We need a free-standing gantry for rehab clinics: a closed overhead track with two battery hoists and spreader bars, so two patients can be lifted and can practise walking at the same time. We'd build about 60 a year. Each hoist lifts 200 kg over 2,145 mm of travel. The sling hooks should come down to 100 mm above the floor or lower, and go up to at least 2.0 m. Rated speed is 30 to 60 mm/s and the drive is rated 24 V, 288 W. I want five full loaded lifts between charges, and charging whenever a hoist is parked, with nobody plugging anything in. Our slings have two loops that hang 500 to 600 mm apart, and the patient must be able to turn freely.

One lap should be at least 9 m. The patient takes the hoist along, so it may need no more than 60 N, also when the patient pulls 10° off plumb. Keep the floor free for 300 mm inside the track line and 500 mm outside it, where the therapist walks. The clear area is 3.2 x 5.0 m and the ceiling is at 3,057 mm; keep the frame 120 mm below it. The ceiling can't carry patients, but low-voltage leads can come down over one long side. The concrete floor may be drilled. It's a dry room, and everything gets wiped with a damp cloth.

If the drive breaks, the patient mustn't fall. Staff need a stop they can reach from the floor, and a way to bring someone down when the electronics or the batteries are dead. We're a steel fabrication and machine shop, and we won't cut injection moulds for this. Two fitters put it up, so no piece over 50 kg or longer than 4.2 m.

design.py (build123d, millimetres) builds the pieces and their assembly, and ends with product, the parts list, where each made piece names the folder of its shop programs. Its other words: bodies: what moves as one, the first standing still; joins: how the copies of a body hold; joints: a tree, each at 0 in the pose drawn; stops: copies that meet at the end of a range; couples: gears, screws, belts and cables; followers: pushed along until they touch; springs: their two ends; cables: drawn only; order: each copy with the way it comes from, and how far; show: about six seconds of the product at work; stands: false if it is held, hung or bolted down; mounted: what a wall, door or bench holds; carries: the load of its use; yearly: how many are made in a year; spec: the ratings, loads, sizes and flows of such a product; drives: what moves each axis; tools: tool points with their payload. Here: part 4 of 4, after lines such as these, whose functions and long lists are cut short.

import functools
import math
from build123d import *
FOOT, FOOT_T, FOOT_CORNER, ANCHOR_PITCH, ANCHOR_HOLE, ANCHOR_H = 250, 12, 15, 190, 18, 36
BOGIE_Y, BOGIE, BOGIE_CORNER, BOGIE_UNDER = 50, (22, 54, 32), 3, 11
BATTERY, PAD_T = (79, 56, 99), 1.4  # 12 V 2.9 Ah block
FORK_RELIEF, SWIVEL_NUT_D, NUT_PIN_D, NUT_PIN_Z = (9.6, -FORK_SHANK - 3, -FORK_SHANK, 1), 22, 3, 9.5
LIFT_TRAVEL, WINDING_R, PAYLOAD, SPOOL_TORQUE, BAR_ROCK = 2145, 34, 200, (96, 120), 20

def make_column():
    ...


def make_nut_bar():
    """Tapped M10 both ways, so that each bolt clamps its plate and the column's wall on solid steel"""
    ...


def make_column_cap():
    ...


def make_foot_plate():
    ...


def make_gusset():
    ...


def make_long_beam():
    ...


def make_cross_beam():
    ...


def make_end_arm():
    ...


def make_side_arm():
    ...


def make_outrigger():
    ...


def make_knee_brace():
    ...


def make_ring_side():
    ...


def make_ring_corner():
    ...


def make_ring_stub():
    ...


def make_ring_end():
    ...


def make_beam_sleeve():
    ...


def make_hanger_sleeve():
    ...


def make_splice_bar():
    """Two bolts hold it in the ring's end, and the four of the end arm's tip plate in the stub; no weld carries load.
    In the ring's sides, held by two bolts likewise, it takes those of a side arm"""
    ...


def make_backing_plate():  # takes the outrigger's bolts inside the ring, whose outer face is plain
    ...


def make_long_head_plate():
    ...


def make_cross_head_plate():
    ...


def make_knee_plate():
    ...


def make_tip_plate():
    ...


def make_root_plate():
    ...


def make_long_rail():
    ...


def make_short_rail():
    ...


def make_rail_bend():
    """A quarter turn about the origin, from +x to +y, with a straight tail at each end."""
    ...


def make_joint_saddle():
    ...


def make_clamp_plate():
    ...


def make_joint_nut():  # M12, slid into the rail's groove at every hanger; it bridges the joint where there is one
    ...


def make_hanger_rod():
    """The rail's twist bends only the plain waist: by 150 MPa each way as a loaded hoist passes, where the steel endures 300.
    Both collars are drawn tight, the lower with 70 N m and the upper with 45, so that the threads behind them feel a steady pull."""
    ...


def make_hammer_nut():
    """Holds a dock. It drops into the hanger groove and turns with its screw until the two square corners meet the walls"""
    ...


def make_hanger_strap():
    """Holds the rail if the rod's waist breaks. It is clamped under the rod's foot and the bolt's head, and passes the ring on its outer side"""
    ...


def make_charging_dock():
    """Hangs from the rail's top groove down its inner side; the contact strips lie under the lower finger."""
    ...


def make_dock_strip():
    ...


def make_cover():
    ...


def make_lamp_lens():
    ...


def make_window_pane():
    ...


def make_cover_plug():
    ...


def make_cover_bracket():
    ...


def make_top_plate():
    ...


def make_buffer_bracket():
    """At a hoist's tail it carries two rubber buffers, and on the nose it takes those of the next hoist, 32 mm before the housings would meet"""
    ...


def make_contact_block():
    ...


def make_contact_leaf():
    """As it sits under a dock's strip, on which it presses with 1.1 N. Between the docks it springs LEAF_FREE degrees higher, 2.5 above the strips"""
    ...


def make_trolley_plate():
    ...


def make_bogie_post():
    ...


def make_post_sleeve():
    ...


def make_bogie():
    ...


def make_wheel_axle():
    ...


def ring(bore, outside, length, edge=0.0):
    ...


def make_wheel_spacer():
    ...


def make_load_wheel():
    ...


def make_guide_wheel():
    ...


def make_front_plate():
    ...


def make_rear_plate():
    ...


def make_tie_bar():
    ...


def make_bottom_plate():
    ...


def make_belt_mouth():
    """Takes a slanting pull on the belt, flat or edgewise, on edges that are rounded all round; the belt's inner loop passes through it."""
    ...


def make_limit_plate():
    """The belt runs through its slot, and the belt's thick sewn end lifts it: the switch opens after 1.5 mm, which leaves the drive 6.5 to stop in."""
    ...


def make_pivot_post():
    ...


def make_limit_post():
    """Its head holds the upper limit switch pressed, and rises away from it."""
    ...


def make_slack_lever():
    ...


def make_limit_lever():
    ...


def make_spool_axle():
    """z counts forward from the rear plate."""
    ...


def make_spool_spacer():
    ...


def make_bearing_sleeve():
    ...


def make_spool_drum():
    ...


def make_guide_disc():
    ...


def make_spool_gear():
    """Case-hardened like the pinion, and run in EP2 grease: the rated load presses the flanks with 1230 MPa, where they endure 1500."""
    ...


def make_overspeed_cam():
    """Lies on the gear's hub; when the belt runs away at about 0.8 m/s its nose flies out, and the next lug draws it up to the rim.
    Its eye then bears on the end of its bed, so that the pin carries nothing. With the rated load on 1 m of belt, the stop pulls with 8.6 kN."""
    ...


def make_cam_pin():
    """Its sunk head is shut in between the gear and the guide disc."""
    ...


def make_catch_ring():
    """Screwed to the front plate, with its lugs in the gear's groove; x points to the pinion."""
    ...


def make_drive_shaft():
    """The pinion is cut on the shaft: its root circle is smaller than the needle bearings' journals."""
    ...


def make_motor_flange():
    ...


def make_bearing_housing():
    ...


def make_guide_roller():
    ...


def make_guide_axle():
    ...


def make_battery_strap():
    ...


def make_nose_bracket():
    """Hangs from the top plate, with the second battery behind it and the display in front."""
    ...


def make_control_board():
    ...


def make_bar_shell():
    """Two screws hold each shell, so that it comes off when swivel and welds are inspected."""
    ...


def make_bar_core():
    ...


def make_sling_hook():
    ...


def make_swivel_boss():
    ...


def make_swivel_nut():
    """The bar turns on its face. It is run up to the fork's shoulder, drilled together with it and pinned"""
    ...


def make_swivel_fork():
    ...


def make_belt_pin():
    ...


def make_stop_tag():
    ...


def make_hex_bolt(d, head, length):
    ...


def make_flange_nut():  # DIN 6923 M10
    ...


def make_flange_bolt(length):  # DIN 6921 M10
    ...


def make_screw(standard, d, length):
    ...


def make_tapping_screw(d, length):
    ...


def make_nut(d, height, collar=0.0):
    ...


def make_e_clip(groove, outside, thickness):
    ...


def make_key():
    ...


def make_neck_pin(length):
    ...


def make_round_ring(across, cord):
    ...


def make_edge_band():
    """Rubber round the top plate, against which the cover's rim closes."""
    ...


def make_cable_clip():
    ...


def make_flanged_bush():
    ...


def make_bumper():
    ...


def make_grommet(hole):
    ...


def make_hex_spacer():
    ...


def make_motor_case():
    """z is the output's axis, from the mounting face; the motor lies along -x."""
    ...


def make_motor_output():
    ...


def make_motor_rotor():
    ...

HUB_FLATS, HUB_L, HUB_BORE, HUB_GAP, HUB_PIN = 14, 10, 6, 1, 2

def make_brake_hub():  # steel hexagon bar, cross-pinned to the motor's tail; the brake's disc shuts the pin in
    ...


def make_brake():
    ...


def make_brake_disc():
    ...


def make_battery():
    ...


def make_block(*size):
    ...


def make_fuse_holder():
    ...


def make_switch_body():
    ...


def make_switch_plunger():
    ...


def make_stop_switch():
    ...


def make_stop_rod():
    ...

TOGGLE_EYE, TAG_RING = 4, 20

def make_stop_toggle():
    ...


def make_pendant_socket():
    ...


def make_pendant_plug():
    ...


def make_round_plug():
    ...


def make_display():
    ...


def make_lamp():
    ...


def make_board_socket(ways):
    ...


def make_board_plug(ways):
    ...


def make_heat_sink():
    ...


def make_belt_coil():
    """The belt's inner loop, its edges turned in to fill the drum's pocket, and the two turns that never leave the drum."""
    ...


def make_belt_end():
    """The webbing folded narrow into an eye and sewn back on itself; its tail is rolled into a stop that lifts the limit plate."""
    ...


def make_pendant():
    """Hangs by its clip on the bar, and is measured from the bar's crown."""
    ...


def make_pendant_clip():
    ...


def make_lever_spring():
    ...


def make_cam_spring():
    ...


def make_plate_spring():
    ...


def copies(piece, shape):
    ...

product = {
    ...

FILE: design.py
    "spec": {"grams": 370000,
             "volts": 24, "watts": 288,
             "work": [{"drive": f"spool {n}", "by": "motor", "out": f"lift {n}", "travel": LIFT_TRAVEL, "newtons": round(PAYLOAD * 9.81), "rated": 1000 * SPOOL_TORQUE[0]} for n in (1, 2)]},
}

if __name__ == "__main__":
    assembly = Compound(children=[
        *copies("Column", make_column()),  # Column
        *copies("Nut bar", make_nut_bar()),  # Nut bar
        *copies("Foot plate", make_foot_plate()),  # Foot plate
        *copies("Gusset", make_gusset()),  # Gusset
        *copies("Long beam", make_long_beam()),  # Long beam
        *copies("Cross beam", make_cross_beam()),  # Cross beam
        *copies("End arm", make_end_arm()),  # End arm
        *copies("Side arm", make_side_arm()),  # Side arm
        *copies("Outrigger", make_outrigger()),  # Outrigger
        *copies("Knee brace", make_knee_brace()),  # Knee brace
        *copies("Long head plate", make_long_head_plate()),  # Long head plate
        *copies("Cross head plate", make_cross_head_plate()),  # Cross head plate
        *copies("Knee plate", make_knee_plate()),  # Knee plate
        *copies("Tip plate", make_tip_plate()),  # Tip plate
        *copies("Root plate", make_root_plate()),  # Root plate
        *copies("Ring side", make_ring_side()),  # Ring side
        *copies("Ring corner", make_ring_corner()),  # Ring corner
        *copies("Ring stub", make_ring_stub()),  # Ring stub
        *copies("Ring end", make_ring_end()),  # Ring end
        *copies("Beam sleeve", make_beam_sleeve()),  # Beam sleeve
        *copies("Backing plate", make_backing_plate()),  # Backing plate
        *copies("Hanger sleeve", make_hanger_sleeve()),  # Hanger sleeve
        *copies("Splice bar", make_splice_bar()),  # Splice bar
        *copies("Column cap", make_column_cap()),  # Column cap
        *copies("Long rail", make_long_rail()),  # Long rail
        *copies("Short rail", make_short_rail()),  # Short rail
        *copies("Rail bend", make_rail_bend()),  # Rail bend
        *copies("Joint saddle", make_joint_saddle()),  # Joint saddle
        *copies("Clamp plate", make_clamp_plate()),  # Clamp plate
        *copies("Joint nut", make_joint_nut()),  # Joint nut
        *copies("Hammer nut", make_hammer_nut()),  # Hammer nut
        *copies("Hanger strap", make_hanger_strap()),  # Hanger strap
        *copies("Charging dock", make_charging_dock()),  # Charging dock
        *copies("Dock strip", make_dock_strip()),  # Dock strip
        *copies("Floor anchor", ring(0, 16, ANCHOR_H)),  # Floor anchor
        *copies("Washer M16", ring(17, 30, 3)),  # Washer M16
        *copies("Nut M16", make_nut(16, 14.8)),  # Nut M16
        *copies("Flange bolt M10x90", make_flange_bolt(90)),  # Flange bolt M10x90
        *copies("Flange bolt M10x60", make_flange_bolt(60)),  # Flange bolt M10x60
        *copies("Flange bolt M10x25", make_flange_bolt(25)),  # Flange bolt M10x25
        *copies("Flange bolt M10x20", make_flange_bolt(20)),  # Flange bolt M10x20
        *copies("Flange nut", make_flange_nut()),  # Flange nut
        *copies("Hanger rod", make_hanger_rod()),  # Hanger rod
        *copies("Joint pin", ring(0, 5, 40, 0.5)),  # Joint pin
        *copies("Screw M10x30", make_screw("ISO7380", 10, 30)),  # Screw M10x30
        *copies("Charger plug", make_round_plug()),  # Charger plug
        *copies("Cover", make_cover()),  # Cover
        *copies("Lamp lens", make_lamp_lens()),  # Lamp lens
        *copies("Window pane", make_window_pane()),  # Window pane
        *copies("Cover plug", make_cover_plug()),  # Cover plug
        *copies("Cover bracket", make_cover_bracket()),  # Cover bracket
        *copies("Top plate", make_top_plate()),  # Top plate
        *copies("Edge band", make_edge_band()),  # Edge band
        *copies("Cable clip", make_cable_clip()),  # Cable clip
        *copies("Contact block", make_contact_block()),  # Contact block
        *copies("Contact leaf", make_contact_leaf()),  # Contact leaf
        *copies("Trolley plate", make_trolley_plate()),  # Trolley plate
        *copies("Flanged bush", make_flanged_bush()),  # Flanged bush
        *copies("Bogie post", make_bogie_post()),  # Bogie post
        *copies("Post sleeve", make_post_sleeve()),  # Post sleeve
        *copies("Bogie", make_bogie()),  # Bogie
        *copies("Wheel axle", make_wheel_axle()),  # Wheel axle
        *copies("Wheel spacer", make_wheel_spacer()),  # Wheel spacer
        *copies("Load wheel", make_load_wheel()),  # Load wheel
        *copies("Guide wheel", make_guide_wheel()),  # Guide wheel
        *copies("Bumper", make_bumper()),  # Bumper
        *copies("Buffer bracket", make_buffer_bracket()),  # Buffer bracket
        *copies("Bogie pin", ring(0, 8, BOGIE[0], 0.8)),  # Bogie pin
        *copies("Front plate", make_front_plate()),  # Front plate
        *copies("Rear plate", make_rear_plate()),  # Rear plate
        *copies("Tie bar", make_tie_bar()),  # Tie bar
        *copies("Bottom plate", make_bottom_plate()),  # Bottom plate
        *copies("Belt mouth", make_belt_mouth()),  # Belt mouth
        *copies("Limit plate", make_limit_plate()),  # Limit plate
        *copies("Pivot post", make_pivot_post()),  # Pivot post
        *copies("Limit post", make_limit_post()),  # Limit post
        *copies("Slack lever", make_slack_lever()),  # Slack lever
        *copies("Limit lever", make_limit_lever()),  # Limit lever
        *copies("Lever spring", make_lever_spring()),  # Lever spring
        *copies("Plate spring", make_plate_spring()),  # Plate spring
        *copies("Spool axle", make_spool_axle()),  # Spool axle
        *copies("Spool spacer", make_spool_spacer()),  # Spool spacer
        *copies("Bearing sleeve", make_bearing_sleeve()),  # Bearing sleeve
        *copies("Spool drum", make_spool_drum()),  # Spool drum
        *copies("Guide disc", make_guide_disc()),  # Guide disc

        *copies("Spool gear", make_spool_gear()),  # Spool gear
        *copies("Overspeed cam", make_overspeed_cam()),  # Overspeed cam
        *copies("Cam pin", make_cam_pin()),  # Cam pin
        *copies("Catch ring", make_catch_ring()),  # Catch ring
        *copies("Cam spring", make_cam_spring()),  # Cam spring
        *copies("Drive shaft", make_drive_shaft()),  # Drive shaft
        *copies("Key", make_key()),  # Key
        *copies("Motor flange", make_motor_flange()),  # Motor flange
        *copies("Bearing housing", make_bearing_housing()),  # Bearing housing
        *copies("Guide roller", make_guide_roller()),  # Guide roller
        *copies("Guide axle", make_guide_axle()),  # Guide axle
        *copies("Motor case", make_motor_case()),  # Motor case
        *copies("Motor output", make_motor_output()),  # Motor output
        *copies("Motor rotor", make_motor_rotor()),  # Motor rotor
        *copies("Brake hub", make_brake_hub()),  # Brake hub
        *copies("Brake", make_brake()),  # Brake
        *copies("Brake disc", make_brake_disc()),  # Brake disc
        *copies("Battery", make_battery()),  # Battery
        *copies("Battery strap", make_battery_strap()),  # Battery strap
        *copies("Nose bracket", make_nose_bracket()),  # Nose bracket
        *copies("Fuse holder", make_fuse_holder()),  # Fuse holder
        *copies("Control board", make_control_board()),  # Control board
        *copies("Heat sink", make_heat_sink()),  # Heat sink
        *copies("Hex spacer", make_hex_spacer()),  # Hex spacer
        *copies("Display", make_display()),  # Display
        *copies("Lamp", make_lamp()),  # Lamp
        *copies("Switch body", make_switch_body()),  # Switch body
        *copies("Switch plunger", make_switch_plunger()),  # Switch plunger
        *copies("Stop switch", make_stop_switch()),  # Stop switch
        *copies("Stop rod", make_stop_rod()),  # Stop rod
        *copies("Stop toggle", make_stop_toggle()),  # Stop toggle
        *copies("Stop tag", make_stop_tag()),  # Stop tag
        *copies("Pendant socket", make_pendant_socket()),  # Pendant socket
        *copies("Pendant", make_pendant()),  # Pendant
        *copies("Pendant clip", make_pendant_clip()),  # Pendant clip
        *copies("Belt coil", make_belt_coil()),  # Belt coil
        *copies("Belt end", make_belt_end()),  # Belt end
        *copies("Bar shell", make_bar_shell()),  # Bar shell
        *copies("Bar core", make_bar_core()),  # Bar core
        *copies("Sling hook", make_sling_hook()),  # Sling hook
        *copies("Swivel boss", make_swivel_boss()),  # Swivel boss
        *copies("Swivel fork", make_swivel_fork()),  # Swivel fork
        *copies("Swivel nut", make_swivel_nut()),  # Swivel nut
        *copies("Belt pin", make_belt_pin()),  # Belt pin
        *copies("Pendant plug", make_pendant_plug()),  # Pendant plug
        *copies("Foam pad", make_block(50, 80, PAD_T)),  # Foam pad
        *copies("Large grommet", make_grommet(24)),  # Large grommet
        *copies("Small grommet", make_grommet(15)),  # Small grommet
        *copies("Socket XT30", make_board_socket(0)),  # Socket XT30
        *copies("Plug XT30", make_board_plug(0)),  # Plug XT30
        *copies("Socket XH2", make_board_socket(2)),  # Socket XH2
        *copies("Plug XH2", make_board_plug(2)),  # Plug XH2
        *copies("Socket XH3", make_board_socket(3)),  # Socket XH3
        *copies("Plug XH3", make_board_plug(3)),  # Plug XH3
        *copies("Socket XH4", make_board_socket(4)),  # Socket XH4
        *copies("Plug XH4", make_board_plug(4)),  # Plug XH4
        *copies("Socket XH6", make_board_socket(6)),  # Socket XH6
        *copies("Plug XH6", make_board_plug(6)),  # Plug XH6
        *copies("Bearing 608 inner", ring(8, 12.5, 7)),  # Bearing 608 inner
        *copies("Bearing 608 outer", ring(12.6, 22, 7)),  # Bearing 608 outer
        *copies("Bearing 688 inner", ring(8, 10.6, 5)),  # Bearing 688 inner
        *copies("Bearing 688 outer", ring(10.7, 16, 5)),  # Bearing 688 outer
        *copies("Bearing 6804 inner", ring(20, 23.8, 7)),  # Bearing 6804 inner
        *copies("Bearing 6804 outer", ring(23.9, 32, 7)),  # Bearing 6804 outer
        *copies("Needle bearing HK2020", ring(20.03, 26, 20)),  # Needle bearing HK2020
        *copies("Needle bearing HK2016", ring(20.03, 26, 16)),  # Needle bearing HK2016
        *copies("Needle bearing HK1015", ring(10.03, 14, 15)),  # Needle bearing HK1015
        *copies("Thrust washer", ring(20.1, 30, 0.8)),  # Thrust washer
        *copies("O-ring", make_round_ring(31, 3)),  # O-ring
        *copies("Tag ring", make_round_ring(TAG_RING, 1.2)),  # Tag ring
        *copies("Bolt M8x30", make_hex_bolt(8, 5.3, 30)),  # Bolt M8x30
        *copies("Bolt M8x16", make_hex_bolt(8, 5.3, 16)),  # Bolt M8x16
        *copies("Set screw M4x10", make_screw("ISO4026", 4, 10)),  # Set screw M4x10
        *copies("Screw M8x20", make_screw("ISO7380", 8, 20)),  # Screw M8x20
        *copies("Screw M5x10", make_screw("ISO4762", 5, 10)),  # Screw M5x10
        *copies("Screw M5x60", make_screw("ISO4762", 5, 60)),  # Screw M5x60
        *copies("Screw M5x12", make_screw("ISO4762", 5, 12)),  # Screw M5x12
        *copies("Screw M3x30", make_screw("ISO4762", 3, 30)),  # Screw M3x30
        *copies("Screw M3x14", make_screw("ISO7380", 3, 14)),  # Screw M3x14
        *copies("Screw M6x35", make_screw("ISO7380", 6, 35)),  # Screw M6x35
        *copies("Screw M4x16", make_screw("ISO7380", 4, 16)),  # Screw M4x16
        *copies("Screw M4x10", make_screw("ISO7380", 4, 10)),  # Screw M4x10
        *copies("Screw M4x8", make_screw("ISO7380", 4, 8)),  # Screw M4x8
        *copies("Screw M4x5", make_screw("ISO7380", 4, 5)),  # Screw M4x5
        *copies("Screw M3x6", make_screw("ISO7380", 3, 6)),  # Screw M3x6
        *copies("Cover screw", make_screw("ISO7380", 4, 8)),  # Cover screw
        *copies("Shell screw", make_screw("ISO7380", 3, 6)),  # Shell screw
        *copies("Countersunk screw M4x10", make_screw("ISO10642", 4, 10)),  # Countersunk screw M4x10
        *copies("Tapping screw 4.2x16", make_tapping_screw(4.2, 16)),  # Tapping screw 4.2x16
        *copies("Tapping screw 2.9x9.5", make_tapping_screw(2.9, 9.5)),  # Tapping screw 2.9x9.5
        *copies("Lock nut M4", make_nut(4, 3.2, 1.8)),  # Lock nut M4
        *copies("Lock nut M8", make_nut(8, 6.8, 2.4)),  # Lock nut M8
        *copies("Thin nut M8", make_nut(8, 4)),  # Thin nut M8
        *copies("Socket nut", make_nut(8, 4)),  # Socket nut
        *copies("Thin nut M12", make_nut(12, 6)),  # Thin nut M12
        *copies("Large washer M12", ring(13, 37, 3)),  # Large washer M12
        *copies("Washer M8", ring(8.4, 16, 1.6)),  # Washer M8
        *copies("Large washer M8", ring(8.4, 24, 2)),  # Large washer M8
        *copies("E-clip 8", make_e_clip(8, 16, 1)),  # E-clip 8
        *copies("E-clip 6", make_e_clip(6, 12, 0.7)),  # E-clip 6
        *copies("Spring pin 5x16", ring(0, 5, 16, 0.3)),  # Spring pin 5x16
        *copies("Spring pin 3x20", ring(0, NUT_PIN_D, 20, 0.3)),  # Spring pin 3x20
        *copies("Spring pin 2x12", ring(0, HUB_PIN, 12, 0.2)),  # Spring pin 2x12
        *copies("Neck pin 3x10", make_neck_pin(10)),  # Neck pin 3x10
        *copies("Neck pin 3x16", make_neck_pin(16)),  # Neck pin 3x16
        *copies("Neck pin 3x24", make_neck_pin(24)),  # Neck pin 3x24
    ])
